We build ready-to-run 1/8 scale radio-controlled cars and want our own pull-start model nitro (glow) engine for them, also sold as a spare. Owners start and tune it themselves, outdoors, at the side of the track.

1. We expect to buy about 20,000 a year. It is a mid-priced hobby product: cost matters, but not at the expense of power or a reliable start.
2. It is air-cooled and burns methanol, nitromethane and oil. It takes the standard glow plug with a 1/4-32 UNEF thread.
3. It gives at least 1.2 kW at 25,000 rpm.
4. It weighs no more than 500 g.
5. It stands on the car's mount, held by four M3 screws, 21 mm apart along the shaft and 37 mm across. The shaft's axis is level with the top of the mount. The chassis plate lies 22 mm below that axis, and the body shell leaves 105 mm above it. Overall length is at most 150 mm, with the starter's handle at rest.
6. The front of the shaft carries our flywheel and clutch: a 7 mm seat for the split cone, a 1/4-28 UNF thread, and a 5 mm pilot with an M3 hole in its end.
7. The exhaust leaves to the rear through a 14.5 mm stub for our manifold. The air filter has a 15 mm neck, and the fuel tube a 2.4 mm bore.
8. The throttle servo moves a 2 mm rod by at most 8 mm from idle to full throttle.
9. A pull of 300 mm on the starter turns the engine at least three times. Owners pull with up to 60 N. The cord goes back by itself.
10. Mixture and idle speed can be set with a screwdriver while the engine is in the car, and the settings hold through vibration, dust and spilt fuel.

# The design

## How much engine 1.2 kW needs

I assume a mean effective pressure of 0.7 MPa. At 25,000 rpm (417 rev/s) the engine then needs 1200 / (417 × 0.7 × 10⁶) = 4.1 cc. A bore of 18.5 mm and a stroke of 17 mm give 4.57 cc, or 1.33 kW on the same assumption.

The loads that follow:

- Combustion: 900 N on the piston, which is 3.35 MPa on 269 mm².
- Inertia at top centre: 0.0059 kg × 0.0085 m × 2618² × (1 + 8.5/30) = 440 N, with the reciprocating mass still an estimate.
- Shaft torque: 1200 / 2618 = 0.46 N·m; I allow 0.7 N·m.
- Starting: 60 N on the cord.

## Who gets which end of the shaft

The car takes the front of the shaft, so the starter must go at the rear. That settles much of the layout.

| Choice | Taken | Alternative | Why it loses |
|---|---|---|---|
| Cylinder | 18.5 × 17 mm | 17 × 20 mm, 4.54 cc | mean piston speed 16.7 m/s, against 14.2 |
| Inlet | window in a hollow crankshaft | valve in the rear cover | the starter's shaft comes through that cover |
| Piston seal | ringless, in a tapered bore | piston ring | the 12 mm exhaust port spans 81° of the bore, and a ring would spring into it without a bridge |
| Throttle | slide, 7 mm travel | 12 mm rotary barrel | an 8 mm throat needs 84° of turn, so the 8 mm servo stroke leaves a lever of only 6 mm |
| Cord's radius on the drum | 10.5 mm | 16 mm | a 300 mm pull gives 2.98 turns, just short of three |

## Moving the charge

Mixture enters through a 9 mm hole above the shaft, passes a window into its 10 mm bore and flows back into the crank chamber. The window is open for 194°.

The piston's crown travels from 30 to 47 mm above the crank axis. The exhaust port's roof at 35.8 mm gives about 160° of opening, and the transfer roofs at 33.8 mm about 128°. The transfers are swept 30° away from the exhaust, and a boost port at the front aims 55° upward. The squish gap is 0.5 mm.

## Sealing without rings

The liner is brass with 0.02 mm of hard chrome. Its bore closes by 0.003 mm per mm of height and reaches the piston's own 18.5 mm at 2 mm below top centre. The piston is tight there and free lower down.

The piston is die-cast A380, which expands about as much as brass. A piston 100 K hotter than its liner grows by 18.5 × 21.8 × 10⁻⁶ × 100 = 0.04 mm. The bore is that much wider only 13 mm below the pinch, so such a piston would bind and could seize. A high-silicon alloy would grow less, and I want to try one before production. The piston's cold size and the bore's taper must also be worked out afresh, from measured temperatures.

## Carrying 900 N to the flywheel

The crankpin is overhung, so the rod needs no split big end. Bending where the pin's root fillet begins is 900 N × 2 mm / 12 mm³ = 150 MPa, without the fillet's notch effect. Whether the case-hardened pin lasts is not shown: its fatigue strength has to be worked out with that notch. The rear bearing, 10 mm ahead of the cylinder axis, takes 900 × 41/31 = 1,190 N, hence 14 × 25 × 6 mm there and 7 × 19 × 6 mm at the front.

The aluminium case grows more than the steel shaft. If both bearings located the shaft, heat could load them against each other. So the front one locates it, and the rear shoulder stands 0.15 mm clear.

## Heat, within 105 mm of height

The cooling head is 56.8 mm across and 44.5 mm high. Its six deep gaps expose about 12 × π × (28.4² − 12²) = 25,000 mm² before screw wells and scallops. A separate button forms the combustion chamber, and a 0.2 mm shim under it sets the compression.

## Throttle and mixture

At idle the slide leaves 1 mm of the 8 mm throat open. It draws a tapered needle out of the fuel jet as it opens, which corrects the mixture at low speed. A second needle meters the whole supply. The idle screw's point meets a 45° ramp in the slide, so one turn changes the gap by 0.5 mm.

All three screws carry O-rings of 1 mm cord in 0.8 mm of room, which seal them and brake them against vibration. The carburettor's neck is pinched in a socket that leans 30° forward.

The fuel arrives through a brass banjo. One of nylon would creep under its clamp, and until the owner noticed, methanol could leak onto the hot engine and catch fire.

## Starting from the rear

The cord turns a spool, a one-way bearing inside it grips a 6 mm shaft, and a slotted disc on that shaft pushes an extension of the crankpin. At 60 N the torque is 60 × 10.5 = 630 N·mm, or 74 N at the 8.5 mm crank radius. Once the engine fires, the bearing overruns. A spiral spring rewinds the cord.

## Materials and processes at 20,000 a year

| Pieces | Material | Process | What it asks of the shape |
|---|---|---|---|
| Crankcase, backplate, carburettor body | A380 | die casting, machining | draft, tapered fins, stock in the bores |
| Piston | A380 | die casting, turning, milling, grinding, lapping | hollow with draft, two pin bosses |
| Crankshaft, starter shaft, wrist pin | 16MnCr5 | turning, hardening, grinding; the shafts also milled | reliefs; soft threads on the crankshaft |
| Connecting rod | 7075-T6 | milling | both eyes bored in one set-up |
| Rod and starter bushes | phosphor bronze | turning | press seats held to 0/−0.01 mm |
| Liner | brass C360 | turning, milling, honing, chroming | port corners of the cutter's radius |
| Head, button | 6061-T6 | turning, milling; head anodised | grooves a blade can reach |
| Slide, needles, idle screw, pinch sleeve and nut | 11SMnPb30 | automatic lathe, milling | thread reliefs |
| Needle housing, spray bar | brass C360 | automatic lathe, drilling | lead-ins |
| Banjo | brass C360 | automatic lathe, milling, drilling | a ball turned along the nipple, with two flats |
| Spool, starter housing | PA6-GF30 | injection moulding | even walls, draft |
| Handle | PA6 | injection moulding | side cores |
| Ball collar | zinc | die casting, machining | turned groove for the boot |
| Exhaust seal, boot | silicone | compression moulding | walls that strip off a core |
| Shim; retainer | brass C260; PET | stamping | one thickness |
| Recoil spring; pin clips | 301 strip; spring steel wire | forming | bends the strip and wire can bear |

Bearings, one-way bearing, glow plug, screws, index pin, O-rings, banjo washers, ball link, hose and cord are bought.

## Order of assembly

1. Push the rear bearing onto the crankshaft. Slide both into the warmed case from the rear, then fit the front bearing and the index pin.
2. Join rod and piston on the bench. Lower them into the case and hook the big end over the crankpin. This needs the liner out, so that the piston can lean.
3. Fit liner, shim, button, plug and head.
4. Fit the backplate with its starter shaft, then the one-way bearing and the starter, with its spring wound 3.5 turns and the cord held so that it cannot run back.
5. Add the exhaust seal, knot the cord in the handle, plug in the finished carburettor, and tighten the pinch screw. Fit the tip screw.

## Check against the brief

| Need | Verdict |
|---|---|
| 1 Cost at 20,000 a year | not costed; tools, pieces and assembly have to be priced before release |
| 2 Glow plug, cooling | plug thread met; cooling to be tested; nitromethane swells NBR, so the O-rings' rubber has to be chosen by soaking samples in the fuel |
| 3 1.2 kW | to be tested; 1.33 kW expected |
| 4 500 g | about 436 g estimated; to be weighed |
| 5 Mount and room | met: 3.4 mm holes at 21 × 37 mm; 19 of 22 mm below the axis, 94.4 of 105 mm above; about 134 of 150 mm long with the handle |
| 6 Shaft end | met: 7 mm seat, 1/4-28 UNF thread, 5 mm pilot with an M3 hole 7.5 mm deep |
| 7 Exhaust, filter, fuel | met: 14.5 mm stub, 14.6 mm mouth with a 16.2 mm rim, 3.7 mm barb |
| 8 Servo stroke | met: 7 of 8 mm, through a ball link for the 2 mm rod |
| 9 Starting | met for turns: 300 / (2π × 10.5) = 4.5; whether 60 N carries it through compression, and whether the cord rewinds fully, is to be tested |
| 10 Settings | screwdriver slots on all three screws; reach still to be checked on the car's layout, above all for the idle screw, which points forward over the clutch; holding to be tested |

Weak spots I accept or still have to settle:

- The cord comes out 350 mm, more than the 300 mm pull, so that a normal pull does not jerk the knot.
- The cord runs in the plastic guide without an eyelet, and will wear it. This stays open until the guide gets a metal eyelet.
- The button's screw holes leave 0.8 mm to its rim. They only clear the screws; the spigot locates the button.
- The wrist pin has 0.03 mm of play and will knock as its load reverses; a closer fit has to be set.
- The inlet window weakens the crankshaft's journal, so that section needs a fatigue test.
- The crankcase misses the 0.5 mm radii that its die needs in the inside corners. Between the fins the gap narrows to about 1 mm at the barrel, which two radii fill; how they run out into the bosses and ribs has to be worked out.

The model still has the crankcase's sharp inside corners.

design.py (build123d, millimetres) builds the pieces and their assembly, and ends with product, the parts list, where each made piece names the folder of its shop programs. Its other words: bodies: what moves as one, the first standing still; joins: how the copies of a body hold; joints: a tree, each at 0 in the pose drawn; after: joints that move first; holds_by: the pair that keeps a setting, or hand, or load; flexible: thin and springy; stops: copies that meet at the end of a range; loops: pins that close a linkage; couples: gears, screws, belts and cables; springs: their two ends; cables: drawn only; order: each copy with the way it comes from, and how far; show: about six seconds of the product at work; stands: false if it is held, hung or bolted down; mounted: what a wall, door or bench holds; comes_out: pulls right out; along: threaded on before the wire is fixed; part_of: the larger machine; yearly: how many are made in a year; spec: the ratings, loads, sizes and flows of such a product; turn: leaves its place by turning; tolerances: datums, sizes and fits that matter, by piece. Part 1 of 2:

FILE: design.py
"""Model glow engine of 4.57 cc with slide carburettor and pull starter. The crank lies along x, the cylinder along z."""
from functools import cache
from math import asin, cos, degrees, radians, sin, sqrt, tan

from build123d import *


# Working sizes
BORE, STROKE, ROD_L = 18.5, 17, 30
THROW = STROKE / 2
CRANK_ANGLE = 10  # past top centre, where the rod is hooked on
PLAY, PRESS, STOCK = 0.05, 0.03, 0.5  # running fit, press fit, machining stock on castings
SHAFT_H5, SHRINK_FIT = -0.004, 0.999  # the crank is a thumb push in its bearings; the outer rings are shrunk into their seats
PRESS_BAND = [-0.01, 0]  # bearing seats, bushes and spray bar are held to this, so that they still grip when hot

# Crankcase
REAR, WAIST, FRONT, DECK = -17, 15, 44, 47.5
BODY_R, BARREL_R, NOSE_R, COLLAR_R, TIP_R = 15.25, 14.3, 9.5, 12.75, 12
FLARE_X, COLLAR_X, TIP_X = 32, 35.5, 39
FINS = [(47, 0.5, 20.6), (43.9, 0.5, 20), (41.4, -0.5, 20.6), (39, -1, 20.6), (36.5, -1, 20.5), (33.5, -1, 20.5), (30.5, -1, 20.5),
        (27.6, -2, 18.6), (25, -2, 18.7), (22.6, -2, 18.7), (20.4, 0, 16.2), (18.2, 0, 16.2)]  # height, centre, radius
FIN_TIP, FIN_SLOPE = 1.1, 1.4
SLAT_PITCH, RIB_PITCH, RIB_X = 3.5, 3.3, 13.7
BULGE_Y, BULGE_W, BULGE_TOP = 16.9, 19, 36.8
LUG_Y, LUG_L, LUG_H, LUG_X = 22.5, 29, 5, -0.8
MOUNT = (21, 37)  # 1/8 scale engine mount, M3
EXHAUST_Z, EXHAUST_END, EXHAUST_FLANGE_X, STUB_D, EXHAUST_D = 31.8, -28, -19, 14.5, 12  # the stub takes a 1/8 scale rear manifold
CHAMBER_D, LINER_D, JOURNAL_D, THROAT_FLOOR = 26, 22, 14, 14
REAR_BEARING, FRONT_BEARING, BEARING_W = (14, 25), (7, 19), 6
REAR_BEARING_X, FRONT_BEARING_X = 7, FRONT - BEARING_W
END_FLOAT = 0.15  # the crank's shoulder stands clear of the rear bearing, so that the front one alone locates it
CHANNEL_D, ROD_WAY = 13, (27, -3, 3)  # the groove in which the big end goes round
CHANNELS = [(0, 7.3, 7, 34), (0, -7.3, 7, 34), (6.2, 0, THROAT_FLOOR, 31)]  # two transfers and the boost: x, y, floor, roof
HEAD_BOLTS, BACK_BOLTS, STARTER_BOLTS = 20.5, 22, 32.5  # sides of the screw squares
BOSS_D = 5.6
INDEX_X = 13
LEAN, SOCKET_X, SOCKET_TOP, SOCKET_FLOOR, SOCKET_R = 30, 19.2, 25, 14, 9
NECK_D, INLET_D, LEAD_IN = 13, 9, (3, 30)  # depth and angle of the socket's flared mouth, through which the die's core reaches in
PINCH_AT, PINCH_D, PINCH_Y = (-8.2, 19.9), 6, 10
SOCKET = Pos(SOCKET_X, 0, 0) * Rot(0, LEAN, 0)
PINCH = SOCKET * Pos(PINCH_AT[0], 0, PINCH_AT[1]) * Rot(90, 0, 0)

# Crankshaft, along the crank axis
WEB_D, WEB_X, PIN_D, PIN_END, DRIVE_D, DRIVE_END = 25.2, (2.5, 6.7), 5, -2.3, 3, -4.1
PIN_R, PIN_FILLET = (PIN_D - 0.04) / 2, 0.5
PASSAGE_D, PASSAGE_END = 10, 28
WINDOW_X, WINDOW_L, WINDOW_FLOOR, WINDOW_LEAD = 23.2, 10, 3.8, 47.5  # open 194 degrees
FLANK, FLANK_R = [(0, 11.7), (2.4, 11.7), (8, 0), (16, 0), (16, 14), (0, 14)], 4.5  # cut away round the pin, to balance 28% of the reciprocating mass
SEAT_END, THREAD_X, SHAFT_END, TIP_TAP = 51.3, (52.7, 60), 73, 7.5
FLYWHEEL_THREAD, PILOT_D = (6.35, 25.4 / 28), 5  # 1/4-28 UNF and the SG clutch pilot

# Rod, piston and liner
ROD_W, SHANK_T, SHANK_W, BIG_END_D, SMALL_END_D, BUSH_D = 4.5, 2.8, 4, 9, 7, 6
OIL_D, OIL_ANGLES = 1, (135, 225)  # through the big end and its bush, from the shank
WRIST_D, WRIST_L, WRIST_HOLE, WRIST_WEB = 4, 15.8, 2.4, 1.8
CROWN, CROWN_T, SKIRT, SKIRT_BORE, CUTOUT, PISTON_EDGE = 8.5, 1.8, -9, 16.7, (6.4, -4), 0.15
PIN_BOSS_X, PIN_BOSS_R, PIN_BOSS_END = 8.6, 3.4, -3.5  # 10 apart: the rod slides back between the bosses to come off the crankpin
OIL_GROOVES, OIL_GROOVE = (6.6, 5.4), (0.5, 0.2)
CLIP_X, CLIP_WIRE, CLIP_R, CLIP_ARC, CLIP_GROOVE = 8.15, 0.35, 2.015, 270, (4.38, 0.4)
TANG_R, TANG_BEND, TANG_L = 0.8, 120, 1.4
LINER_FOOT, FLANGE_D, FLANGE_T, SHIM_T = 15, 25.5, 2, 0.2
CHROME, PINCH_Z, TAPER = 0.02, 45, 0.003  # honed and plated, the bore closes on the piston at PINCH_Z, and widens downward by TAPER a mm
# Heading from the front, rise, offset, width, and floor and roof at the bore. The transfers sweep 30 degrees away from the exhaust; the boost aims up at the plug.
PORTS = {"exhaust": (180, 0, 0, 12, 30, 35.8), "far transfer": (120, 0, -3.85, 8.5, 30, 33.8), "near transfer": (240, 0, 3.85, 8.5, 30, 33.8),
         "boost": (0, 55, 0, 6, 27, 33.2), "boost feed": (0, 0, 0, 5.8, 12, 20)}
PORT_R = 1.6

# Button and cooling head
BUTTON_Z = DECK + FLANGE_T + SHIM_T
BUTTON_D, BUTTON_T, SPIGOT_H, BOWL_R, BOWL_H, PLUG_SEAT = 34, 3, 2.2, 6.5, 3, 5.8  # squish 0.5, compression 12.3 : 1
PLUG_THREAD = (6.35, 25.4 / 32)  # 1/4-32 UNEF glow plug
RECESS_H = BUTTON_T - 0.2
HEAD_R, TOP_FIN_R, HEAD_H = 28.4, 27.8, 44.5
HEAD_FINS = [0.9, 5.6, 10.4, 15.3, 20.8, 26.7, 32.6, 38.3, 43.9]
RIM_T, ROOT_T = 1.2, 1.8
CORE_R = [19, 18.5] + 6 * [12]
WELL_D, SCREW_WELL_D, SCREW_SEAT = 15, 6, 7.2
UPPER_SCALLOP_D, LOWER_SCALLOP_D = 20, 12
UPPER_SCALLOPS = [(34.2 + 0.65 * k, HEAD_FINS[-1 - k] - 1.5) for k in range(5)]  # distance from the axis, height
LOWER_SCALLOPS = [(31.7 + 0.6 * k, HEAD_FINS[k] + 1.5) for k in range(3)]
UPPER_ANGLES, LOWER_ANGLES = range(0, 360, 60), (70, 110, 250, 290)

# Backplate and starter, measured rearward from the plate's rear face
PLATE, PLATE_T, PLATE_R, SEAT_T = 38, 4.3, 2.75, 1.2
PLATE_X = REAR - SEAT_T - PLATE_T
PLUG_END, RELIEF, BACK_GROOVE = -16.8, (11.8, -11), (24.4, -7.8, 1.4)
STARTER_D, STARTER_BUSH_D, STARTER_BUSH_Z = 6, 8, (-17.1, -0.6)  # the one-way bearing needs a 6 h6 shaft, so the play is in the bush
DISC_D, DISC_Z, STARTER_END = 23, (-19.9, -17.2), 9.3
CLUTCH_AF, CLUTCH_L = 12, 9
HOUSING_R, HOUSING_H, HOUSING_FLANGE, WALL = 17.9, 18.5, 3.2, 1.8
LEDGE, POST_D, POST_Z = (14.5, 12.3), 5, 10.1
RETAINER_D, RETAINER_BORE, RETAINER_T = 33.4, 25, 0.75
EAR_ANGLES, EAR_R, EAR_W, CATCH, CATCH_T = (31, 149, 211, 329), 19.1, 3, 0.6, 0.55  # the retainer is bowed to snap its ears under four catches
SPOOL_R, DRUM_R, HUB_R, SPOOL_Z = 15.3, 9, 4.2, (1.6, 3.2, 10.4, 12, 16.4)
STRIP, SPRING_Z, HOOK_R, HOOK_L = (0.2, 4), 14.4, 1, (1.4, 2.5)
SPRING_R = [HUB_R + HOOK_R, 6, 6.8, *[7.5 + 0.23 * k for k in range(26)]]  # at each half turn: 14 turns at rest, 19.3 with the cord out, 20.7 wound tight
CORD_D, CORD_R, CORD_PULL = 1.5, 10.5, 350
GUIDE_AT, GUIDE_TILT, GUIDE_D = (-3.9, 26.2, 4.7), 22, 8.4  # it leans out, so that the sleeve passes 13 from the exhaust's axis
HOSE_D, HOSE_R, HOSE_BEND, HOSE_TURN, HOSE_IN, HOSE_SEAT = 5, 39, 37, 140, 5, 2.5
STEM_D, STEM_L, BAR_D, BAR_L, HANDLE_TWIST = 7.4, 21, 10, 40, -19
GUIDE = Rot(0, 0, GUIDE_TILT) * Pos(*GUIDE_AT) * Rot(-90, 0, 0)

# Carburettor: z is the throat, the slide comes out toward -y
CARB_AT, CARB_TURN = 34, 11
BLOCK, BLOCK_Y, BLOCK_CORNER = (17, 18), (-9.5, 7), 4.2
THROAT_D, MOUTH_TOP, MOUTH_D, RIM_D, MOUTH_IN = 8, 17.4, 14.6, 16.2, 12  # the mouth takes a 15 mm air filter neck
NECK_END, NECK_REBATE = -19.8, (10.2, -19.2)  # the O-ring in the rebate seals on the socket's floor
SLIDE_D, SLIDE_FLOOR, SLIDE_ENDS, TRAVEL = 10, -4.5, (-3, 11, 30), 7
SPINDLE_D, SPINDLE_TIP, SPIGOT_R, SPIGOT_END, BOOT_GROOVE_D = 6.5, (5.5, 28.7), 7.7, 13, 13.4
TAIL_D, TAIL_END, SPRAY_D, JET_D = 13.4, 20, 6, 1.5
NEEDLE_Y, NEEDLE_TILT, NEEDLE_SEAT, NEEDLE_BOSS = 16, 15, 8.5, 9.4  # 4.5 from the mouth, for the filter's neck and its tie
WASHER_T, BANJO_D, BANJO_H, NIPPLE_END = 0.5, 8, 4, 10  # the nipple takes 2.4 mm fuel tube
HEX_Z, HEX_AF, HOUSING_TOP = NEEDLE_SEAT + BANJO_H + 2 * WASHER_T, 7, 24.5
GLAND_D, GLAND_ROOT, GLAND_W, GLAND_MOUTH = 3.9, 2.3, 1.4, 4.4  # for the 2.2 x 1 O-rings of the three adjusting screws
IDLE_Y, IDLE_RISE, IDLE_BOSS, IDLE_THREAD_END, IDLE_TOP = -6.2, 40, 12.4, 8.7, 13.4  # the idle screw looks up over the clutch
DOG_R, DOG_END, DOG_EDGE, GROOVE_W, GROOVE_FLOOR = 1.1, 3.15, 0.3, 2.5, 2.5  # its point keys the slide and meets a 45 degree ramp
SLOT_W, SLOT_H = 0.7, 0.8
COLLAR_D, COLLAR_Z, COLLAR_ENDS, BALL_D, BALL_AT, COLLAR_TURN = 9.2, 26.8, (24.4, 30), 4.3, 11.5, 5
SET_BOSS_D, SET_BOSS = 4.5, 7.2
LIP_D, LIP_Z, BEAD = 8, 23, 1.2  # the collar's groove for the boot
FOLD_R, FOLD_ROOT, FOLD_Z, FOLD_PITCH, FOLD_WALL = 9.6, 6, 13.4, 3.8, 0.6  # two folds: 22 of wall for 17.5 at full throttle
LINK_L, LINK_SWING, LINK_DROOP = 13, 20, 14
NEEDLE = Pos(0, NEEDLE_Y, 0) * Rot(0, NEEDLE_TILT, 0)
IDLE = Pos(0, IDLE_Y, 0) * Rot(0, 90 - IDLE_RISE, 0)
SLIDE = Rot(90, 0, 0)

UP = (Align.CENTER, Align.CENTER, Align.MIN)
DOWN = (Align.CENTER, Align.CENTER, Align.MAX)
ALONG_X = Plane.YZ.location
CUT = Mode.SUBTRACT


def gland(top):
    """Outline of an adjusting screw's slotted head with its O-ring groove, from the top down."""
    r, groove = GLAND_D / 2 - PLAY, top - 2
    return [(r - 0.2, top), (r, top - 0.2), (r, groove), (GLAND_ROOT / 2, groove), (GLAND_ROOT / 2, groove - GLAND_W), (r, groove - GLAND_W), (r, top - 4)]


def gland_bore(mouth, floor):
    """The bore for such a head, with a lead-in of 30 degrees for its O-ring."""
    return spun([(GLAND_MOUTH / 2, mouth), (GLAND_D / 2, mouth - (GLAND_MOUTH - GLAND_D) / 2 / tan(radians(30))), (GLAND_D / 2, floor)], True)


def crank_outline():
    seat, cone, shoulder = (REAR_BEARING[0] + SHAFT_H5) / 2, (FRONT_BEARING[0] + SHAFT_H5) / 2, REAR_BEARING_X - END_FLOAT
    journal, thread, pilot = (JOURNAL_D - PLAY) / 2, FLYWHEEL_THREAD[0] / 2, (PILOT_D - 0.02) / 2
    return [(pilot - 0.3, SHAFT_END), (pilot, SHAFT_END - 0.3), (pilot, THREAD_X[1]), (thread, THREAD_X[1] - 0.7), (thread, THREAD_X[0] + 0.5), (2.6, THREAD_X[0]), (2.6, SEAT_END),
            (cone - 0.2, SEAT_END), (cone, SEAT_END - 0.2), (cone, FRONT_BEARING_X), (4.8, FRONT_BEARING_X), (4.8, FRONT_BEARING_X - 0.6), (journal - 0.3, FRONT_BEARING_X - 0.6), (journal, FRONT_BEARING_X - 0.9),
            (journal, REAR_BEARING_X + BEARING_W), (seat, REAR_BEARING_X + BEARING_W), (seat, shoulder), (8.4, shoulder), (8.4, WEB_X[1]), (WEB_D / 2, WEB_X[1])]


def head_outline():
    """The nine tapered fins, from the top down."""
    rim = [(z + RIM_T / 2, z - RIM_T / 2) for z in HEAD_FINS]
    points = [(HEAD_R, HEAD_H)]
    for k in range(len(CORE_R) - 1, -1, -1):
        grow = (ROOT_T - RIM_T) / 2 * (HEAD_R - CORE_R[k]) / (HEAD_R - CORE_R[-1])
        points += [(HEAD_R, rim[k + 1][1]), (CORE_R[k], rim[k + 1][1] - grow), (CORE_R[k], rim[k][0] + grow), (HEAD_R, rim[k][0])]
    return [(TOP_FIN_R, z) for _, z in points[:2]] + points[2:] + [(HEAD_R, 0)]


# Turned outlines as (radius, height); a third number is the radius of an arc to that point
BARREL = [(BARREL_R, 0), (BARREL_R, DECK - 0.6), (19.6, DECK - 0.3), (19.3, DECK + STOCK)]
SOCKET_RINGS = [p for t in (16.9, 19.3, 21.7) for p in ((SOCKET_R, t - 0.65), (SOCKET_R + 0.8, t - 0.5), (SOCKET_R + 0.8, t + 0.5, -0.51), (SOCKET_R, t + 0.65))]
SOCKET_OUT = [(SOCKET_R - 2, 12), (SOCKET_R, 15.6), *SOCKET_RINGS, (SOCKET_R + 0.3, SOCKET_TOP - 2), (SOCKET_R + 0.3, SOCKET_TOP + 0.3), (1, SOCKET_TOP + 0.7)]
SOCKET_BORE = [(NECK_D / 2 + LEAD_IN[0] * tan(radians(LEAD_IN[1])), SOCKET_TOP), (NECK_D / 2, SOCKET_TOP - LEAD_IN[0]), (NECK_D / 2, SOCKET_FLOOR), (INLET_D / 2, SOCKET_FLOOR), (INLET_D / 2, 2)]
STUB = [(STUB_D / 2 - 0.4, EXHAUST_END), (STUB_D / 2 - 0.12, EXHAUST_END + 0.6), (STUB_D / 2, EXHAUST_FLANGE_X), (11.2, EXHAUST_FLANGE_X), (11.2, -15.8), (8.5, -15.5), (8.5, -8)]
GUIDE_BORE = [(GUIDE_D / 2 - 0.4, 0), (HOSE_D / 2 + 0.15, 0.8 - HOSE_SEAT), (HOSE_D / 2 + 0.1, -HOSE_SEAT), (1.4, -HOSE_SEAT), (1.2, -12)]  # a funnel leads the sleeve home
SPOOL_BORE = [(POST_D / 2 + 0.13, SPOOL_Z[-1]), (POST_D / 2 + 0.28, SPOOL_Z[0])]
HANDLE_BORE = [(HOSE_D / 2, 0), (HOSE_D / 2 - 0.1, HOSE_IN), (1.6, HOSE_IN), (1.2, STEM_L - 4), (2.6, STEM_L - 3), (2.8, STEM_L + BAR_D)]  # hose seat, cord hole and knot well
BUTTON_BOWL = [(BOWL_R, -SPIGOT_H), (3.5, BOWL_H - SPIGOT_H, -7.5)]
BUTTON_UNDER = [((BORE - PLAY) / 2, -SPIGOT_H), ((BORE - PLAY) / 2, 0), (BUTTON_D / 2, 0)]
BUTTON_OVER = [(5.7, PLUG_SEAT), (6, PLUG_SEAT - 0.3), (6, BUTTON_T), (BUTTON_D / 2 - 0.3, BUTTON_T), (BUTTON_D / 2, BUTTON_T - 0.3), (BUTTON_D / 2, 0)]
LINER_BORE = [(BORE / 2 + CHROME + TAPER * max(PINCH_Z - z, 0) / 2, z) for z in (LINER_FOOT + 1.7, PINCH_Z, DECK + FLANGE_T)]  # the brass, under its chrome
LINER_LEAD_IN = (BORE / 2 + 1, LINER_FOOT)
LINER_OUT = [(LINER_D / 2 - 0.3, LINER_FOOT), ((LINER_D - PLAY) / 2, LINER_FOOT + 0.6), ((LINER_D - PLAY) / 2, DECK), (FLANGE_D / 2, DECK), (FLANGE_D / 2, DECK + FLANGE_T)]
STARTER_OUT = [(STARTER_D / 2 - 0.4, STARTER_END), (STARTER_D / 2, STARTER_END - 0.8), (STARTER_D / 2, DISC_Z[1]), (DISC_D / 2, DISC_Z[1]), (DISC_D / 2, DISC_Z[0])]
SLIDE_OUT = [(SPINDLE_TIP[0] / 2 - 0.2, SLIDE_ENDS[2]), ((SPINDLE_TIP[0] - PLAY) / 2, SLIDE_ENDS[2] - 0.2), ((SPINDLE_TIP[0] - PLAY) / 2, SPINDLE_TIP[1]), ((SPINDLE_D - PLAY) / 2, SPINDLE_TIP[1]),
             ((SPINDLE_D - PLAY) / 2, SLIDE_ENDS[1]), (SLIDE_D / 2 - 0.4, SLIDE_ENDS[1]), ((SLIDE_D - PLAY) / 2, SLIDE_ENDS[1] - 0.4), ((SLIDE_D - PLAY) / 2, SLIDE_ENDS[0])]
SLIDE_GLAND, SLIDE_THREAD, SLIDE_RECESS = 23, (16.5, 23), (3.6, 2.5)
NEEDLE_PITCH, LOW_OPEN, MAIN_OPEN = 0.5, 1.5, 3  # turns out from their seats, as delivered
LOW_TOP, LOW_THREAD = SLIDE_ENDS[2] - 0.3, (18.5, 24.2)
LOW_NEEDLE = gland(LOW_TOP) + [(1.15, LOW_TOP - 4), (1.15, LOW_THREAD[1] + 0.3), (1.5, LOW_THREAD[1]), (1.5, LOW_THREAD[0] + 0.3), (1.2, LOW_THREAD[0]), (1.2, 3), (JET_D / 2, LOW_OPEN * NEEDLE_PITCH), (0.4, -5)]
MAIN_TOP, MAIN_THREAD, MAIN_SEAT, SEAT_D = HOUSING_TOP + 0.3, (13, 18.3), 7, 1.2
MAIN_TAPER = [(SEAT_D / 2 + side * 0.15, MAIN_SEAT + MAIN_OPEN * NEEDLE_PITCH + side * 2.5) for side in (1, -1)]
MAIN_NEEDLE = gland(MAIN_TOP) + [(1.15, MAIN_TOP - 4), (1.15, MAIN_THREAD[1] + 0.3), (1.5, MAIN_THREAD[1]), (1.5, MAIN_THREAD[0] + 0.3), (MAIN_TAPER[0][0], MAIN_THREAD[0] - 0.3), *MAIN_TAPER]
IDLE_THREAD = (5.7, 8.4)
IDLE_SCREW = gland(IDLE_TOP) + [(1.15, IDLE_TOP - 4), (1.15, IDLE_THREAD[1] + 0.3), (1.5, IDLE_THREAD[1]), (1.5, IDLE_THREAD[0] + 0.3), (DOG_R, IDLE_THREAD[0] - 0.1),
                                (DOG_R, DOG_END + DOG_EDGE), (DOG_R - DOG_EDGE, DOG_END)]
HOUSING_THREAD, HOUSING_GLAND, HOUSING_TAP = (3.5, NEEDLE_SEAT), 18, (11.2, 18)
NEEDLE_HOUSING = [(2.7, HOUSING_TOP), (3, HOUSING_TOP - 0.3), (3, HEX_Z + 2.5), (4.2, HEX_Z + 2.5), (4.2, HEX_Z), (2.5, HEX_Z), (2.5, HEX_Z - 1.2), (2.1, HEX_Z - 1.2), (2.1, HOUSING_THREAD[1] + 0.8),
                  (2.5, HOUSING_THREAD[1] + 0.8), (2.5, HOUSING_THREAD[0] + 0.4), (2.1, HOUSING_THREAD[0])]
SPRAY_R = (SPRAY_D + PRESS) / 2
SPRAY_BAR = [(1.2, 0), (1.5, -0.3), (1.5, SLIDE_FLOOR - 0.5), (SPRAY_R - 0.3, SLIDE_FLOOR - 0.5), (SPRAY_R, SLIDE_FLOOR - 1.3), (SPRAY_R, 1 - NEEDLE_Y), (2, 1 - NEEDLE_Y), (2, -1 - NEEDLE_Y),
             (SPRAY_R, -1 - NEEDLE_Y), (SPRAY_R, -TAIL_END), (4, -TAIL_END), (4, -TAIL_END - 1)]
SLEEVE_R, SLEEVE_NOSE, PINCH_HEAD, NUT_END = (PINCH_D - PLAY) / 2, 2.2, PINCH_Y - 3.2, PINCH_Y + 0.5

FOLD_OUT = [(r, FOLD_Z + k * FOLD_PITCH + z) for k in range(2) for r, z in ((FOLD_R, 0.6), (FOLD_ROOT, 1.75), (FOLD_ROOT, 2.05), (FOLD_R, 3.2))]

FOLD_IN = [(r - FOLD_WALL, FOLD_Z + k * FOLD_PITCH + z) for k in range(2) for r, z in ((FOLD_R, 0.15), (FOLD_ROOT, 1.3), (FOLD_ROOT, 2.5), (FOLD_R, 3.65))]
BOOT_ENDS = (-BLOCK_Y[0] - 0.1, COLLAR_ENDS[0])  # both beads fill their grooves
BOOT_OUT = [(FOLD_R - 0.7, BOOT_ENDS[0]), (FOLD_R, 10.2), *FOLD_OUT, (FOLD_R, 21.5), (6.5, 23.2), (6.2, 24), (5.2, BOOT_ENDS[1])]
BOOT_IN = [(LIP_D / 2 - 0.25, BOOT_ENDS[1]), (LIP_D / 2 - 0.25, LIP_Z - 0.2), (5.4, LIP_Z - 0.2), (FOLD_R - FOLD_WALL, 21.15), *FOLD_IN[::-1], (FOLD_R - FOLD_WALL, SPIGOT_END), (SPIGOT_R, SPIGOT_END),
           (SPIGOT_R, 11.5), (BOOT_GROOVE_D / 2 - 0.1, 11.1), (BOOT_GROOVE_D / 2 - 0.1, BOOT_ENDS[0])]
SEAL_OUT = [(11.4, 0), (11.8, 0.4), (11.8, 1.4), (11.4, 1.8), (9.6, 1.8), (9, 2.6, 1), (9.2, 5), (9.2, 9.5), (8.4, 10.3, -0.8)]
SEAL_IN = [(EXHAUST_D / 2 + 0.3, 10.3), (EXHAUST_D / 2 + 0.3, EXHAUST_FLANGE_X - EXHAUST_END), (STUB_D / 2 - 0.45, EXHAUST_FLANGE_X - EXHAUST_END), (STUB_D / 2 - 0.45, 0)]


def spun(outline, solid=False):
    """An outline revolved about z; a solid one is closed along the axis."""
    points = [(0, outline[0][1]), *outline, (0, outline[-1][1])] if solid else list(outline)
    with BuildPart() as part:
        with BuildSketch(Plane.XZ):
            with BuildLine():
                for a, b in zip(points, points[1:] + points[:1]):
                    if len(b) == 3:
                        RadiusArc(a[:2], b[:2], b[2])
                    elif a[:2] != b:
                        Line(a[:2], b)
            make_face()
        revolve(axis=Axis.Z)
    return part.part


def rod(d, start, end):
    return spun([(d / 2, start), (d / 2, end)], True)


def tube(inner, outer, start, end):
    return spun([(inner / 2, start), (outer / 2, start), (outer / 2, end), (inner / 2, end)])


def drilled(d, mouth, end):
    """A blind hole with the drill's point."""
    return spun([(0, mouth), (d / 2, mouth), (d / 2, end), (0, end + 0.3 * d * (1 if end > mouth else -1))])


def finished(d, core, mouth, end, past):
    """A tapped or reamed blind hole, with its core hole drilled a little past it."""
    inward = 1 if end > mouth else -1
    return spun([(0, mouth), (d / 2, mouth), (d / 2, end), (core / 2, end), (core / 2, end + inward * past), (0, end + inward * (past + 0.3 * core))])


def oblong(x, z, width, height):
    return [(x + u * width / 2, z + v * height / 2) for u, v in ((1, 1), (-1, 1), (-1, -1), (1, -1))]


def square(side):
    return oblong(0, 0, side, side)


def drawn(corners, depth, draft=1, corner=0, edge=0):
    """An outline in x and z, drawn out to both sides of the parting with draft, its corners and far edges rounded."""
    with BuildPart() as part:
        with BuildSketch(Plane.XZ):
            Polygon(*corners, align=None)
            if corner:
                fillet(vertices(), corner)
        extrude(amount=depth, taper=draft)
        if edge:
            fillet(part.faces().sort_by(Axis.Y)[0].edges(), edge)
        mirror(about=Plane.XZ)
    return part.part


def slotted(outline):
    with BuildPart() as screw:
        add(spun(outline, True))
        with Locations((0, 0, outline[0][1])):
            Box(2 * GLAND_D, SLOT_W, SLOT_H, align=DOWN, mode=CUT)
    return screw.part


def case_fins():
    with BuildPart() as web:  # ties the upper fins together at the front
        with BuildSketch(Plane.XY.offset(FINS[6][0])):
            Polygon((12, -2.6), (23, 0), (12, 2.6), align=None)
        extrude(amount=FINS[0][0] - FINS[6][0])
        add(drawn([(10, FINS[0][0] + 1), (10, FINS[6][0] - 1), *[(x + r - 0.2, z + dz) for (z, x, r), dz in ((FINS[6], -1), (FINS[3], 0), (FINS[0], 1))]], 4, 0), mode=Mode.INTERSECT)
    with BuildPart() as fins:
        for z, x, r in FINS:
            root = FIN_TIP / 2 + (r - 11) * sin(radians(FIN_SLOPE))
            tip = [(r - FIN_TIP / 2, z - FIN_TIP / 2), (r - FIN_TIP / 2, z + FIN_TIP / 2, -0.555)]
            add(Pos(x, 0, 0) * spun([(11, z - root), *tip, (11, z + root)], True))
        with Locations((EXHAUST_FLANGE_X + 0.6, 0, 0)):
            Box(10, 50, FINS[1][0] - 1.3, align=(Align.MAX, Align.CENTER, Align.MIN), mode=CUT)
        add(web.part)
    return fins.part


def case_nose():
    with BuildPart() as slats:
        for k in range(6):
            add(drawn(oblong((WAIST + COLLAR_X) / 2, (k - 2.5) * SLAT_PITCH, COLLAR_X - WAIST + 4, 1.7), 14))
        add(ALONG_X * spun([(COLLAR_R + 0.7, WAIST - 1), (COLLAR_R - 0.05, COLLAR_X + 0.5)], True), mode=Mode.INTERSECT)
    with BuildPart() as nose:
        add(ALONG_X * spun([(BODY_R, REAR - STOCK), (BODY_R, WAIST - 1.3), (BODY_R - 1, WAIST - 0.3, -1), (NOSE_R + 0.8, WAIST), (NOSE_R, WAIST + 0.8, 1), (NOSE_R, FLARE_X), (COLLAR_R - 0.5, COLLAR_X - 1), (COLLAR_R, COLLAR_X),
                            (COLLAR_R, TIP_X - 0.3), (TIP_R, TIP_X), (TIP_R, FRONT - 0.8), (TIP_R - 0.7, FRONT), (TIP_R - 1.2, FRONT + STOCK)], True))
        add(slats.part)
        add(drawn([(WAIST - 1, -8), (WAIST - 1, -13.7), (COLLAR_X, -11.6), (COLLAR_X, -8)], 0.9, 3))  # keel
    return nose.part


def case_ribs():
    """Seven ribs under the crank chamber and three above each lug."""
    with BuildPart() as rib:
        with BuildSketch(Plane.YZ):
            RectangleRounded(BACK_BOLTS + 6, BACK_BOLTS + 6.6, 3.2)
        extrude(amount=1, both=True)
        add(drawn(oblong(0, 0, 1.6, BACK_BOLTS + 6.5), 15), mode=Mode.INTERSECT)
    lower = rib.part.split(Plane.XY.offset(-5), Keep.BOTTOM)
    arch = ALONG_X * spun([(BODY_R - 1, -0.7), (BODY_R + 0.7, -0.5), (BODY_R + 0.7, 0.5), (BODY_R - 1, 0.7)], True) & Pos(0, 0, 3) * Box(4, 40, 9, align=UP, mode=Mode.PRIVATE)
    return [Pos(RIB_X - k * RIB_PITCH, 0, 0) * lower for k in range(7)] + [Pos(x, 0, 0) * arch for x in (RIB_X, RIB_X - 2 * RIB_PITCH, -14.3)]


@cache
def case_casting():
    """The crankcase's outside as cast. The die parts through the crank and cylinder axes."""
    lug = drawn(oblong(LUG_X, (LUG_H - 0.6) / 2, LUG_L, LUG_H + 1.2), LUG_Y, 1, 1.2, 0.4)
    bulge = drawn(oblong(-0.5, (BULGE_TOP + 2) / 2, BULGE_W, BULGE_TOP - 2), BULGE_Y, 2, 3.5, 2)
    pinch = PINCH * spun([(4.4, -PINCH_Y), (4.75, 0.4 - PINCH_Y), (4.95, 0), (4.75, PINCH_Y - 0.4), (4.4, PINCH_Y)], True)
    post = drawn(oblong(-13, 20, 2.4, 10), 10.5, 2, 0.6)
    panel = fillet(Polygon((-7.4, 6.8), (4.7, 6.8), (5.4, 21.6), (-6, 21.6), align=None).vertices(), 1.5)
    fins, nose, ribs = case_fins(), case_nose(), case_ribs()
    gusset = drawn([(12, 8), (22, 8), (22, 22), (15, 26.5), (12, 26.5)], 0.8, 3)
    with BuildPart() as case:
        add([bulge, lug])
        for side in (1, -1):  # blank name panels, and ejector pads on the lugs
            with BuildSketch(Plane.XZ.offset(side * BULGE_Y)):
                add(panel)
            extrude(amount=0.6, dir=(0, side, 0), taper=35, mode=CUT)
            with Locations(Plane.XZ.offset(side * LUG_Y)), Locations((LUG_X, LUG_H / 2 - 0.2)), GridLocations(LUG_L - 6.5, 0, 2, 1):
                Cylinder(1.8, 0.3, mode=CUT)
        for z, end in ((BACK_BOLTS / 2, -7), (-BACK_BOLTS / 2, RIB_X - 6 * RIB_PITCH)):  # bosses of the backplate screws
            with BuildSketch(Plane.YZ.offset(REAR - STOCK)):
                with Locations((0, z)):
                    SlotCenterToCenter(BACK_BOLTS, BOSS_D)
                    Polygon(*[(x * BACK_BOLTS / 2, y * (BOSS_D / 2 + 0.25 * (x == 0))) for x, y in ((1, 1), (0, 1), (-1, 1), (-1, -1), (0, -1), (1, -1))], align=None)  # draft
            extrude(amount=end - REAR + STOCK)
        with BuildSketch(Plane.XY.offset(FINS[6][0])):  # bosses of the head screws
            with GridLocations(HEAD_BOLTS, 0, 2, 1):
                SlotCenterToCenter(HEAD_BOLTS, BOSS_D, rotation=90)
        extrude(amount=FINS[0][0] - FINS[6][0])
        for low, high, outline in ((9, 1, [(-16.2, 0), (-15.9, 8.5), (-11, 10.5), (0, 10.5)]), (11, 7, [(-15.7, 0), (-11.5, 8), (11.5, 8), (15.7, 0)]),
                                   (2, 1, [(-18.9, 0), (-18.3, 4.5), (-15, 4.8)])):  # roots that keep the die's blades short and thick
            with BuildSketch(Plane.XY.offset(FINS[low][0])):
                Polygon(*outline, *[(x, -y) for x, y in outline[::-1] if y], align=None)
            extrude(amount=FINS[high][0] - FINS[low][0])
        add([spun(BARREL, True), SOCKET * spun(SOCKET_OUT, True), SOCKET * Pos(0.6, 0) * rod(2 * SOCKET_R - 1.6, 3, 16), Pos(0, 0, EXHAUST_Z) * ALONG_X * spun(STUB, True), pinch, post, gusset])
        add([nose, *ribs])
        add(fins)
    return case.part


def case_throat():
    """The cored opening from the cylinder into the crank chamber, behind the rear bearing."""
    with BuildPart() as throat:
        add(spun([(LINER_D / 2 - 1, THROAT_FLOOR + STOCK), (LINER_D / 2 - 1.2, 0)], True))
        split(bisect_by=Plane((REAR_BEARING_X, 0, THROAT_FLOOR), z_dir=(-1, 0, 0.03)))
    return throat.part


CASE_BORES = [(CHAMBER_D, REAR, REAR_BEARING_X), (REAR_BEARING[1] * SHRINK_FIT, REAR_BEARING_X, REAR_BEARING_X + BEARING_W), (21, REAR_BEARING_X + BEARING_W, REAR_BEARING_X + BEARING_W + 0.3),
              (JOURNAL_D, REAR_BEARING_X + BEARING_W, FRONT_BEARING_X), (16, FRONT_BEARING_X - 0.3, FRONT_BEARING_X), (FRONT_BEARING[1] * SHRINK_FIT, FRONT_BEARING_X, FRONT)]
REAR_LEAD_IN = [(CHAMBER_D / 2 + 0.3, REAR), (CHAMBER_D / 2, REAR + 0.3 / tan(radians(30)))]  # for the backplate's O-ring
HEAD_TAP, BACK_TAP, INDEX_DEPTH = 8, 8.5, 3.2


def make_crankcase():
    faces = [rod(50, DECK, DECK + 1), ALONG_X * rod(40, REAR - 1, REAR), ALONG_X * rod(30, FRONT, FRONT + 1), SOCKET * rod(2 * SOCKET_R + 1, SOCKET_TOP, SOCKET_TOP + 1)]
    faces[1] &= Box(50, 50, 2 * BODY_R + 2)
    seats = [Pos(LUG_X, side * (BODY_R + 5.1)) * Box(LUG_L + 1, 10, 1, align=DOWN) for side in (1, -1)]
    cylinder = rod(LINER_D, THROAT_FLOOR, DECK) + case_throat() + [Pos(x, y) * rod(CHANNEL_D, floor, roof) for x, y, floor, roof in CHANNELS]
    cylinder += split(rod(LINER_D, CHANNELS[0][2], THROAT_FLOOR), Plane.YZ, Keep.BOTTOM)  # room to hook the rod on
    crank_way = ALONG_X * spun(REAR_LEAD_IN, True) + [ALONG_X * rod(*bore) for bore in (*CASE_BORES, ROD_WAY)]
    holes = [*[Pos(x, y) * finished(3, 2.5, DECK, DECK - HEAD_TAP, 1) for x, y in square(HEAD_BOLTS)],
             *[ALONG_X * Pos(y, z) * finished(2.5, 2.05, REAR, REAR + BACK_TAP, 0.8) for y, z in square(BACK_BOLTS)],
             *[Pos(x, y) * rod(3.4, -1, LUG_H + 0.5) for x, y in oblong(LUG_X, 0, *MOUNT)],
             Pos(INDEX_X, 0) * finished(2, 1.9, DECK, DECK - INDEX_DEPTH, 0.6), PINCH * rod(PINCH_D, -PINCH_Y, PINCH_Y)]
    casting = case_casting()
    with BuildPart() as case:
        add(casting)
        add(faces + seats, mode=CUT)
        add([crank_way, cylinder, SOCKET * spun(SOCKET_BORE, True), Pos(0, 0, EXHAUST_Z) * ALONG_X * rod(EXHAUST_D, EXHAUST_END, -6)], mode=CUT)
        add(holes, mode=CUT)
    return case.part


def flank():
    with BuildSketch() as cut:
        Polygon(*FLANK, align=None)
        fillet(cut.vertices().sort_by_distance(FLANK[2])[0], FLANK_R)
    return cut.sketch


def make_crankshaft():
    """Along z, with the crankpin toward +y."""
    with BuildPart() as crank:
        add(spun(crank_outline() + [(WEB_D / 2, WEB_X[0])], True))
        with BuildSketch():
            add(flank())
            mirror(about=Plane.YZ)
        extrude(amount=REAR_BEARING_X, mode=CUT)
        add(Pos(0, THROW) * spun([(DRIVE_D / 2, DRIVE_END), (DRIVE_D / 2, PIN_END), (PIN_R, PIN_END), (PIN_R, WEB_X[0] - PIN_FILLET), (PIN_R + PIN_FILLET, WEB_X[0], PIN_FILLET)], True))
        add(drilled(PASSAGE_D, WEB_X[0], PASSAGE_END), mode=CUT)
        with Locations(Rot(0, 0, WINDOW_LEAD) * Pos(0, WINDOW_FLOOR + 5, WINDOW_X)):
            Box(20, 10, WINDOW_L, mode=CUT)
        add(finished(3, 2.5, SHAFT_END, SHAFT_END - TIP_TAP, 1), mode=CUT)
    return crank.part


def rod_outline():
    with BuildSketch() as outline:
        Circle(BIG_END_D / 2)
        with Locations((ROD_L, 0)):
            Circle(SMALL_END_D / 2)
        Rectangle(ROD_L, SHANK_W, align=(Align.MIN, Align.CENTER))
        fillet(outline.vertices().filter_by(lambda v: abs(abs(v.Y) - SHANK_W / 2) < 0.01), 4)
    return outline.sketch


WAIST_X = (4.3, ROD_L - 4)  # where the rod's shank is thinned


def oil_holes():
    return [Rot(0, 0, angle) * ALONG_X * rod(OIL_D, 0, BIG_END_D) for angle in OIL_ANGLES]


def make_connecting_rod():
    outline = rod_outline()
    with BuildPart() as con:
        extrude(outline, ROD_W / 2, both=True)
        with BuildSketch(Plane.XZ):
            with Locations((sum(WAIST_X) / 2, 0)), GridLocations(0, SHANK_T + 4, 1, 2):
                RectangleRounded(WAIST_X[1] - WAIST_X[0], 4, 1)
        extrude(amount=BIG_END_D, both=True, mode=CUT)
        Hole(BUSH_D / 2)
        with Locations((ROD_L, 0)):
            Hole(WRIST_D / 2)
        add([*oil_holes(), ALONG_X * rod(OIL_D, ROD_L, ROD_L + SMALL_END_D)], mode=CUT)
    return con.part


def bush_outline(d, start, end):
    r = (d + PRESS) / 2
    return [(r - 0.15, end), (r, end - 0.4), (r, start)]


BUSH_MOUTH = 0.3  # the chamfer clears the crankpin's fillet


def make_rod_bush():
    """Pressed in with its oil holes on those of the rod."""
    r, end = PIN_D / 2, ROD_W / 2
    return spun([(r, end), *bush_outline(BUSH_D, -end, end), (r + BUSH_MOUTH, -end), (r, BUSH_MOUTH - end)]) - oil_holes()


def piston_core(mouth):
    """The cast hollow, with a boss for the wrist pin hanging from the crown at each side."""
    r, top, draft = SKIRT_BORE / 2, CROWN - CROWN_T, tan(radians(1.5))
    high, boss = r - draft * (top - SKIRT), PIN_BOSS_R + draft * (top - PIN_BOSS_END)
    with BuildPart() as core:
        add(spun([(r + draft * (SKIRT - mouth), mouth), (high + draft, top - 1), (high - 1, top, -1.05)], True))
        add([Pos(x, 0) * spun([(PIN_BOSS_R - 1, PIN_BOSS_END), (PIN_BOSS_R, PIN_BOSS_END + 1, -1.05), (boss, top + 0.1)], True) for x in (PIN_BOSS_X, -PIN_BOSS_X)], mode=CUT)
    return core.part


def make_piston():
    """Ringless; lapped to size and graded to its liner."""
    r = BORE / 2
    core = piston_core(SKIRT)
    with BuildPart() as piston:
        add(spun([(r - PISTON_EDGE, SKIRT), (r, SKIRT + PISTON_EDGE), (r, CROWN - PISTON_EDGE), (r - PISTON_EDGE, CROWN)], True))
        add([tube(2 * (r - OIL_GROOVE[1]), BORE + 1, z, z + OIL_GROOVE[0]) for z in OIL_GROOVES], mode=CUT)
        add(core, mode=CUT)
        with Locations((CUTOUT[0] + 5, 0, CUTOUT[1])):  # clears the bearing and feeds the boost channel
            Box(10, 20, 6, align=DOWN, mode=CUT)
        add(ALONG_X * rod(WRIST_D, -BORE, BORE), mode=CUT)
        add([ALONG_X * rod(CLIP_GROOVE[0], x - CLIP_GROOVE[1] / 2, x + CLIP_GROOVE[1] / 2) for x in (CLIP_X, -CLIP_X)], mode=CUT)
    return piston.part


def make_wrist_pin():
    """Shut at one end, so that it does not join the boost port to the exhaust."""
    return rod(WRIST_D - 0.03, -WRIST_L / 2, WRIST_L / 2) - drilled(WRIST_HOLE, WRIST_L / 2, WRIST_WEB - WRIST_L / 2)


def make_pin_clip():
    """G-shaped: pliers wind it in and out by the tang."""
    with BuildPart() as clip:
        with BuildLine() as path:
            ring = CenterArc((0, 0), CLIP_R, 0, CLIP_ARC)
            bend = JernArc(ring @ 1, ring % 1, TANG_R, TANG_BEND)
            Line(bend @ 1, bend @ 1 + (bend % 1) * TANG_L)
        with BuildSketch(Plane.XZ):
            with Locations((CLIP_R, 0)):
                Circle(CLIP_WIRE / 2)
        sweep(path=path.line)
    return clip.part


def port(heading, rise, offset, width, floor, roof):
    """Where a port meets the bore, with z pointing out along it; its width."""
    place = Rot(0, 0, heading) * Pos(sqrt(BORE**2 / 4 - offset**2), offset, (floor + roof) / 2) * Rot(0, rise, 0) * ALONG_X
    return place, width, (roof - floor) * cos(radians(rise))


def make_liner():
    """Chromed brass with a tapered bore, which pinches the piston at top centre."""
    with BuildPart() as liner:
        add(spun([LINER_LEAD_IN, *LINER_OUT, *LINER_BORE[::-1]]))
        for place, width, height in (port(*sizes) for sizes in PORTS.values()):
            with BuildSketch(place * Pos(0, 0, -5)):
                RectangleRounded(width, height, PORT_R)
            extrude(amount=12, mode=CUT)
        add(Pos(INDEX_X, 0) * rod(2.2, DECK, DECK + FLANGE_T), mode=CUT)
    return liner.part


def make_head_shim():
    return tube(BORE + 0.1, FLANGE_D, 0, SHIM_T)


def make_head_button():
    with BuildPart() as button:
        add(spun([*BUTTON_UNDER, *BUTTON_OVER[::-1]], True))
        add([spun(BUTTON_BOWL, True), rod(PLUG_THREAD[0], -SPIGOT_H, PLUG_SEAT)], mode=CUT)
        with Locations(*square(HEAD_BOLTS)):
            Hole(1.7)
    return button.part

def make_cooling_head():
    with BuildPart() as head:
        add(spun(head_outline(), True))
        add([rod(BUTTON_D + 0.1, 0, RECESS_H), rod(WELL_D, 0, HEAD_H)], mode=CUT)
        with Locations(Plane.XY.offset(HEAD_H)), Locations(*square(HEAD_BOLTS)):
            CounterBoreHole(1.7, SCREW_WELL_D / 2, HEAD_H - SCREW_SEAT)
        add([Rot(0, 0, a) * Pos(at, 0) * rod(UPPER_SCALLOP_D, z, HEAD_H) for a in UPPER_ANGLES for at, z in UPPER_SCALLOPS], mode=CUT)
        add([Rot(0, 0, a) * Pos(at, 0) * rod(LOWER_SCALLOP_D, 0, z) for a in LOWER_ANGLES for at, z in LOWER_SCALLOPS], mode=CUT)
    return head.part


def make_exhaust_seal():
    return spun(SEAL_OUT + SEAL_IN)


SEAT_Z, SCREW_FLOOR = -PLATE_T - SEAT_T, -2.8
KNOT_ROOM = (12.3, 2.6)  # the recess in which the cord's knot goes round


def backplate_casting():
    """As cast: the die parts at the plate's rear face."""
    r = CHAMBER_D / 2 + STOCK
    with BuildPart() as plate:
        with BuildSketch():
            RectangleRounded(PLATE, PLATE, PLATE_R)
        extrude(amount=-PLATE_T, taper=2)
        with BuildSketch(Plane.XY.offset(-PLATE_T)):
            Circle(BODY_R)
            with GridLocations(0, BACK_BOLTS, 1, 2):
                SlotCenterToCenter(BACK_BOLTS, BOSS_D)
        extrude(amount=-SEAT_T - STOCK)
        add(spun([(r + 0.2, SEAT_Z), (r - 0.1, PLUG_END - STOCK)], True))
        add(spun([(6, 0), (KNOT_ROOM[0], 0), (KNOT_ROOM[0] - 0.1, -KNOT_ROOM[1]), (10.25, -KNOT_ROOM[1]), (9.6, -13.2), (8.8, -14, 0.85), (7.5, -14), (6.7, -13.2, 0.85)]), mode=CUT)
        add(rod(12.2, STARTER_BUSH_Z[1], 0), mode=CUT)
    return plate.part


def make_backplate():
    casting = backplate_casting()
    with BuildPart() as plate:
        add(casting)
        add([tube(CHAMBER_D - PLAY, 60, PLUG_END, SEAT_Z), rod(40, PLUG_END - 1, PLUG_END), rod(STARTER_BUSH_D, PLUG_END, 0)], mode=CUT)
        add(tube(BACK_GROOVE[0], 30, BACK_GROOVE[1], BACK_GROOVE[1] + BACK_GROOVE[2]), mode=CUT)
        with Locations((0, RELIEF[0] + 5, RELIEF[1])):  # clears the piston's skirt
            Box(30, 10, 10, align=DOWN, mode=CUT)
        with Locations(*square(BACK_BOLTS)):
            CounterBoreHole(1.45, 2.5, -SCREW_FLOOR)
        with Locations(*square(STARTER_BOLTS)):
            Hole(1.25)
    return plate.part


def make_starter_bush():
    start, end = STARTER_BUSH_Z
    return spun([((STARTER_D + PLAY) / 2, end), *bush_outline(STARTER_BUSH_D, start, end), ((STARTER_D + PLAY) / 2, start)])


DRIVE_SLOT, DRIVE_DEPTH = DRIVE_D + 0.25, 1.8


def make_starter_shaft():
    with BuildPart() as shaft:
        add(spun(STARTER_OUT, True))
        with BuildSketch(Plane.XY.offset(DISC_Z[0])):
            SlotCenterPoint((0, THROW + 3), (0, THROW - 0.3), DRIVE_SLOT)
        extrude(amount=DRIVE_DEPTH, mode=CUT)
    return shaft.part


def catch_window():
    """Through the flange, where the mould forms the back of a catch."""
    return drawn([(EAR_R - CATCH, CATCH_T), (EAR_R + 0.3, CATCH_T), (EAR_R + 0.4, HOUSING_FLANGE), (EAR_R - CATCH - 0.1, HOUSING_FLANGE), (EAR_R - CATCH, 1.5)], EAR_W / 2 + 0.15, 0)


def make_starter_housing():
    end, inner, seat, floor = HOUSING_H - WALL, HOUSING_R - WALL, RETAINER_D / 2 + 0.1, CATCH_T + RETAINER_T + PLAY
    lip = EAR_R - CATCH
    ear_rooms = drawn([(inner - 0.5, 0), (lip + 0.3, 0), (lip, CATCH_T - 0.25), (lip, floor), (inner - 0.5, floor)], EAR_W / 2 + 0.15, 0), catch_window()
    with BuildPart() as pocket:  # in the ledge, round the post for the spring's outer hook
        with BuildSketch(Plane.XY.offset(LEDGE[1])):
            with Locations(HOOK_POST):
                Rectangle(6, 2 * HOOK_L[1] + 1.5)
        extrude(amount=end - LEDGE[1], taper=1)
    with BuildPart() as guide:
        with BuildSketch(GUIDE):
            with BuildLine():
                Polyline((-GUIDE_D / 2, 0), (-GUIDE_D / 2 - 0.15, GUIDE_AT[2]), (GUIDE_D / 2 + 0.15, GUIDE_AT[2]), (GUIDE_D / 2, 0))
                ThreePointArc((GUIDE_D / 2, 0), (0, -GUIDE_D / 2), (-GUIDE_D / 2, 0))
            make_face()
        extrude(amount=-11)
    with BuildPart() as housing:
        with BuildSketch():
            RectangleRounded(PLATE, PLATE, PLATE_R)
        extrude(amount=HOUSING_FLANGE, taper=1)
        add([guide.part, spun([(HOUSING_R, HOUSING_FLANGE), (HOUSING_R - 0.25, HOUSING_H - 1), (HOUSING_R - 1.25, HOUSING_H, -1)], True)])
        add(spun([(seat, 0), (seat, floor), (inner, floor), (inner - 0.2, LEDGE[1]), (LEDGE[0] + 0.08, LEDGE[1]), (LEDGE[0], end)], True), mode=CUT)
        add([Rot(0, 0, angle) * room for angle in EAR_ANGLES for room in ear_rooms], mode=CUT)
        add(spun([(POST_D / 2, end), (POST_D / 2 - 0.07, POST_Z), (1.1, POST_Z), (1, end)]))
        add(spun([(inner - 0.2, LEDGE[1]), (inner - 0.28, end)], True) & pocket.part, mode=CUT)
        add(Pos(*HOOK_POST) * spun([(HOOK_R - 0.22, LEDGE[1]), (HOOK_R - 0.15, end)], True))
        add([Pos(x, y) * spun([(2.7, HOUSING_FLANGE), (2.8, 10)], True) for x, y in square(STARTER_BOLTS)], mode=CUT)  # room for the screws' heads
        add(GUIDE * spun(GUIDE_BORE, True), mode=CUT)
        with Locations(*square(STARTER_BOLTS)):
            Hole(1.4)
    return housing.part


SPRING_RADII = [(a + b) / 2 for a, b in zip(SPRING_R, SPRING_R[1:])]
SPRING_START = (HUB_R - HOOK_L[0], -HOOK_R)
NOTCH_W = 1.4
HOOK_POST, INNER_NOTCH = (SPRING_R[-1] + HOOK_R, 0), (HUB_R - 1, 0.22 - HOOK_R - NOTCH_W / 2)


def spring_path():
    """Half turns that grow anticlockwise, from a tab in the hub to a hook folded back round the post; the cord turns the spool clockwise, which winds it tighter."""
    with BuildLine() as path:
        line = Line(SPRING_START, (HUB_R, -HOOK_R))
        for r, angle in [(HOOK_R, 90), *[(r, 180) for r in SPRING_RADII], (HOOK_R, -180)]:
            line = JernArc(line @ 1, line % 1, r, angle)
        Line(line @ 1, line @ 1 + (line % 1) * HOOK_L[1])
    return path.wire()


def make_recoil_spring():
    path = spring_path()
    with BuildPart() as spring:
        with BuildSketch(Plane.YZ.offset(SPRING_START[0])):
            with Locations((SPRING_START[1], 0)):
                Rectangle(*STRIP)
        sweep(path=path)
    return spring.part


CLUTCH_FLOOR, CORD_HOLE = CLUTCH_L + 0.5, (0, -DRUM_R - 1.4)


def make_spool():
    a, b, c, d, e = SPOOL_Z
    with BuildPart() as spool:
        add(spun([(SPOOL_R, a), (SPOOL_R, b - 0.3), (DRUM_R, b), (DRUM_R, c), (SPOOL_R, c + 0.3), (SPOOL_R, d), (HUB_R, d), (HUB_R - 0.08, e), *SPOOL_BORE]))
        with BuildSketch(Plane.XY.offset(a)):
            RegularPolygon(CLUTCH_AF / 2 + 0.15, 6, major_radius=False)
        extrude(amount=CLUTCH_FLOOR - a, taper=0.6, mode=CUT)
        with BuildSketch(Plane.XY.offset(e)):  # slot for the spring's inner hook
            with Locations(INNER_NOTCH):
                Rectangle(4, NOTCH_W)
        extrude(amount=d - e, taper=1, mode=CUT)
        add(Pos(*CORD_HOLE) * rod(2, a, b), mode=CUT)  # the cord is knotted behind this hole
    return spool.part


def retainer_outline():
    with BuildSketch() as outline:
        Circle(RETAINER_D / 2)
        for angle in EAR_ANGLES:
            Rectangle(EAR_R, EAR_W, rotation=angle, align=(Align.MIN, Align.CENTER))
    return outline.sketch


def make_retainer():
    outline = retainer_outline()
    with BuildPart() as retainer:
        extrude(outline, RETAINER_T)
        Hole(RETAINER_BORE / 2)
    return retainer.part


def make_handle():
    """The stem lies along z, the bar along x; the +y side of the bar is cored out."""
    r, half = BAR_D / 2, BAR_L / 2
    with BuildPart() as handle:
        add(Pos(0, 0, STEM_L) * ALONG_X * spun([(r - 2.2, -half), (r, 2.4 - half, -2.4), (r, half - 2.4), (r - 2.2, half, -2.4)], True))
        add(spun([(STEM_D / 2 - 0.3, 0), (STEM_D / 2, 0.3), (STEM_D / 2 + 0.2, STEM_L)], True))
        fillet(handle.edges().filter_by(GeomType.BSPLINE), 1.5)
        with BuildSketch(Plane.XZ.offset(-r - 1)):
            with Locations((0, STEM_L)), GridLocations(half + 2, 0, 2, 1):
                RectangleRounded(half - 8, 5.6, 2)
        extrude(amount=r + 3.2, taper=2, mode=CUT)
        add(spun(HANDLE_BORE, True), mode=CUT)
    return handle.part


CARB_RIM = [(MOUTH_D / 2, 5), (MOUTH_D / 2, MOUTH_TOP - 2.6), (RIM_D / 2, MOUTH_TOP - 2.2), (RIM_D / 2, MOUTH_TOP - 0.6), (RIM_D / 2 - 0.6, MOUTH_TOP)]
CARB_FLARE = [(MOUTH_IN / 2, MOUTH_TOP), (MOUTH_IN / 2 - 0.3, 12), (THROAT_D / 2, 6.5)]
NECK_OUT = [(NECK_REBATE[0] / 2, NECK_END), (NECK_REBATE[0] / 2, NECK_REBATE[1]), (NECK_D / 2 - 0.25, NECK_REBATE[1]), ((NECK_D - PLAY) / 2, NECK_REBATE[1] + 0.3), ((NECK_D - PLAY) / 2, -BLOCK[1] / 2)]
# The boot's bead, groove and shoulder are turned, so that no parting line crosses them
BOOT_SEAT = [(SPIGOT_R - 0.7, SPIGOT_END), (SPIGOT_R, SPIGOT_END - 0.6), (SPIGOT_R, 11.5), (BOOT_GROOVE_D / 2, 11), (BOOT_GROOVE_D / 2, -BLOCK_Y[0]), (10.5, -BLOCK_Y[0])]


def idle_boss():
    """It is filled in along the die's pull, back to the parting."""
    with BuildPart() as boss:
        with BuildSketch(IDLE * Pos(0, 0, IDLE_BOSS)):
            Circle(2.8)
        with BuildSketch(Pos(-IDLE_BOSS, 0, 0) * IDLE * Pos(0, 0, IDLE_BOSS)):
            Circle(3.2)
        loft()
        split(bisect_by=Plane.YZ)
        add(IDLE * spun([(2.9, 4), (2.75, IDLE_BOSS)], True))
    return boss.part
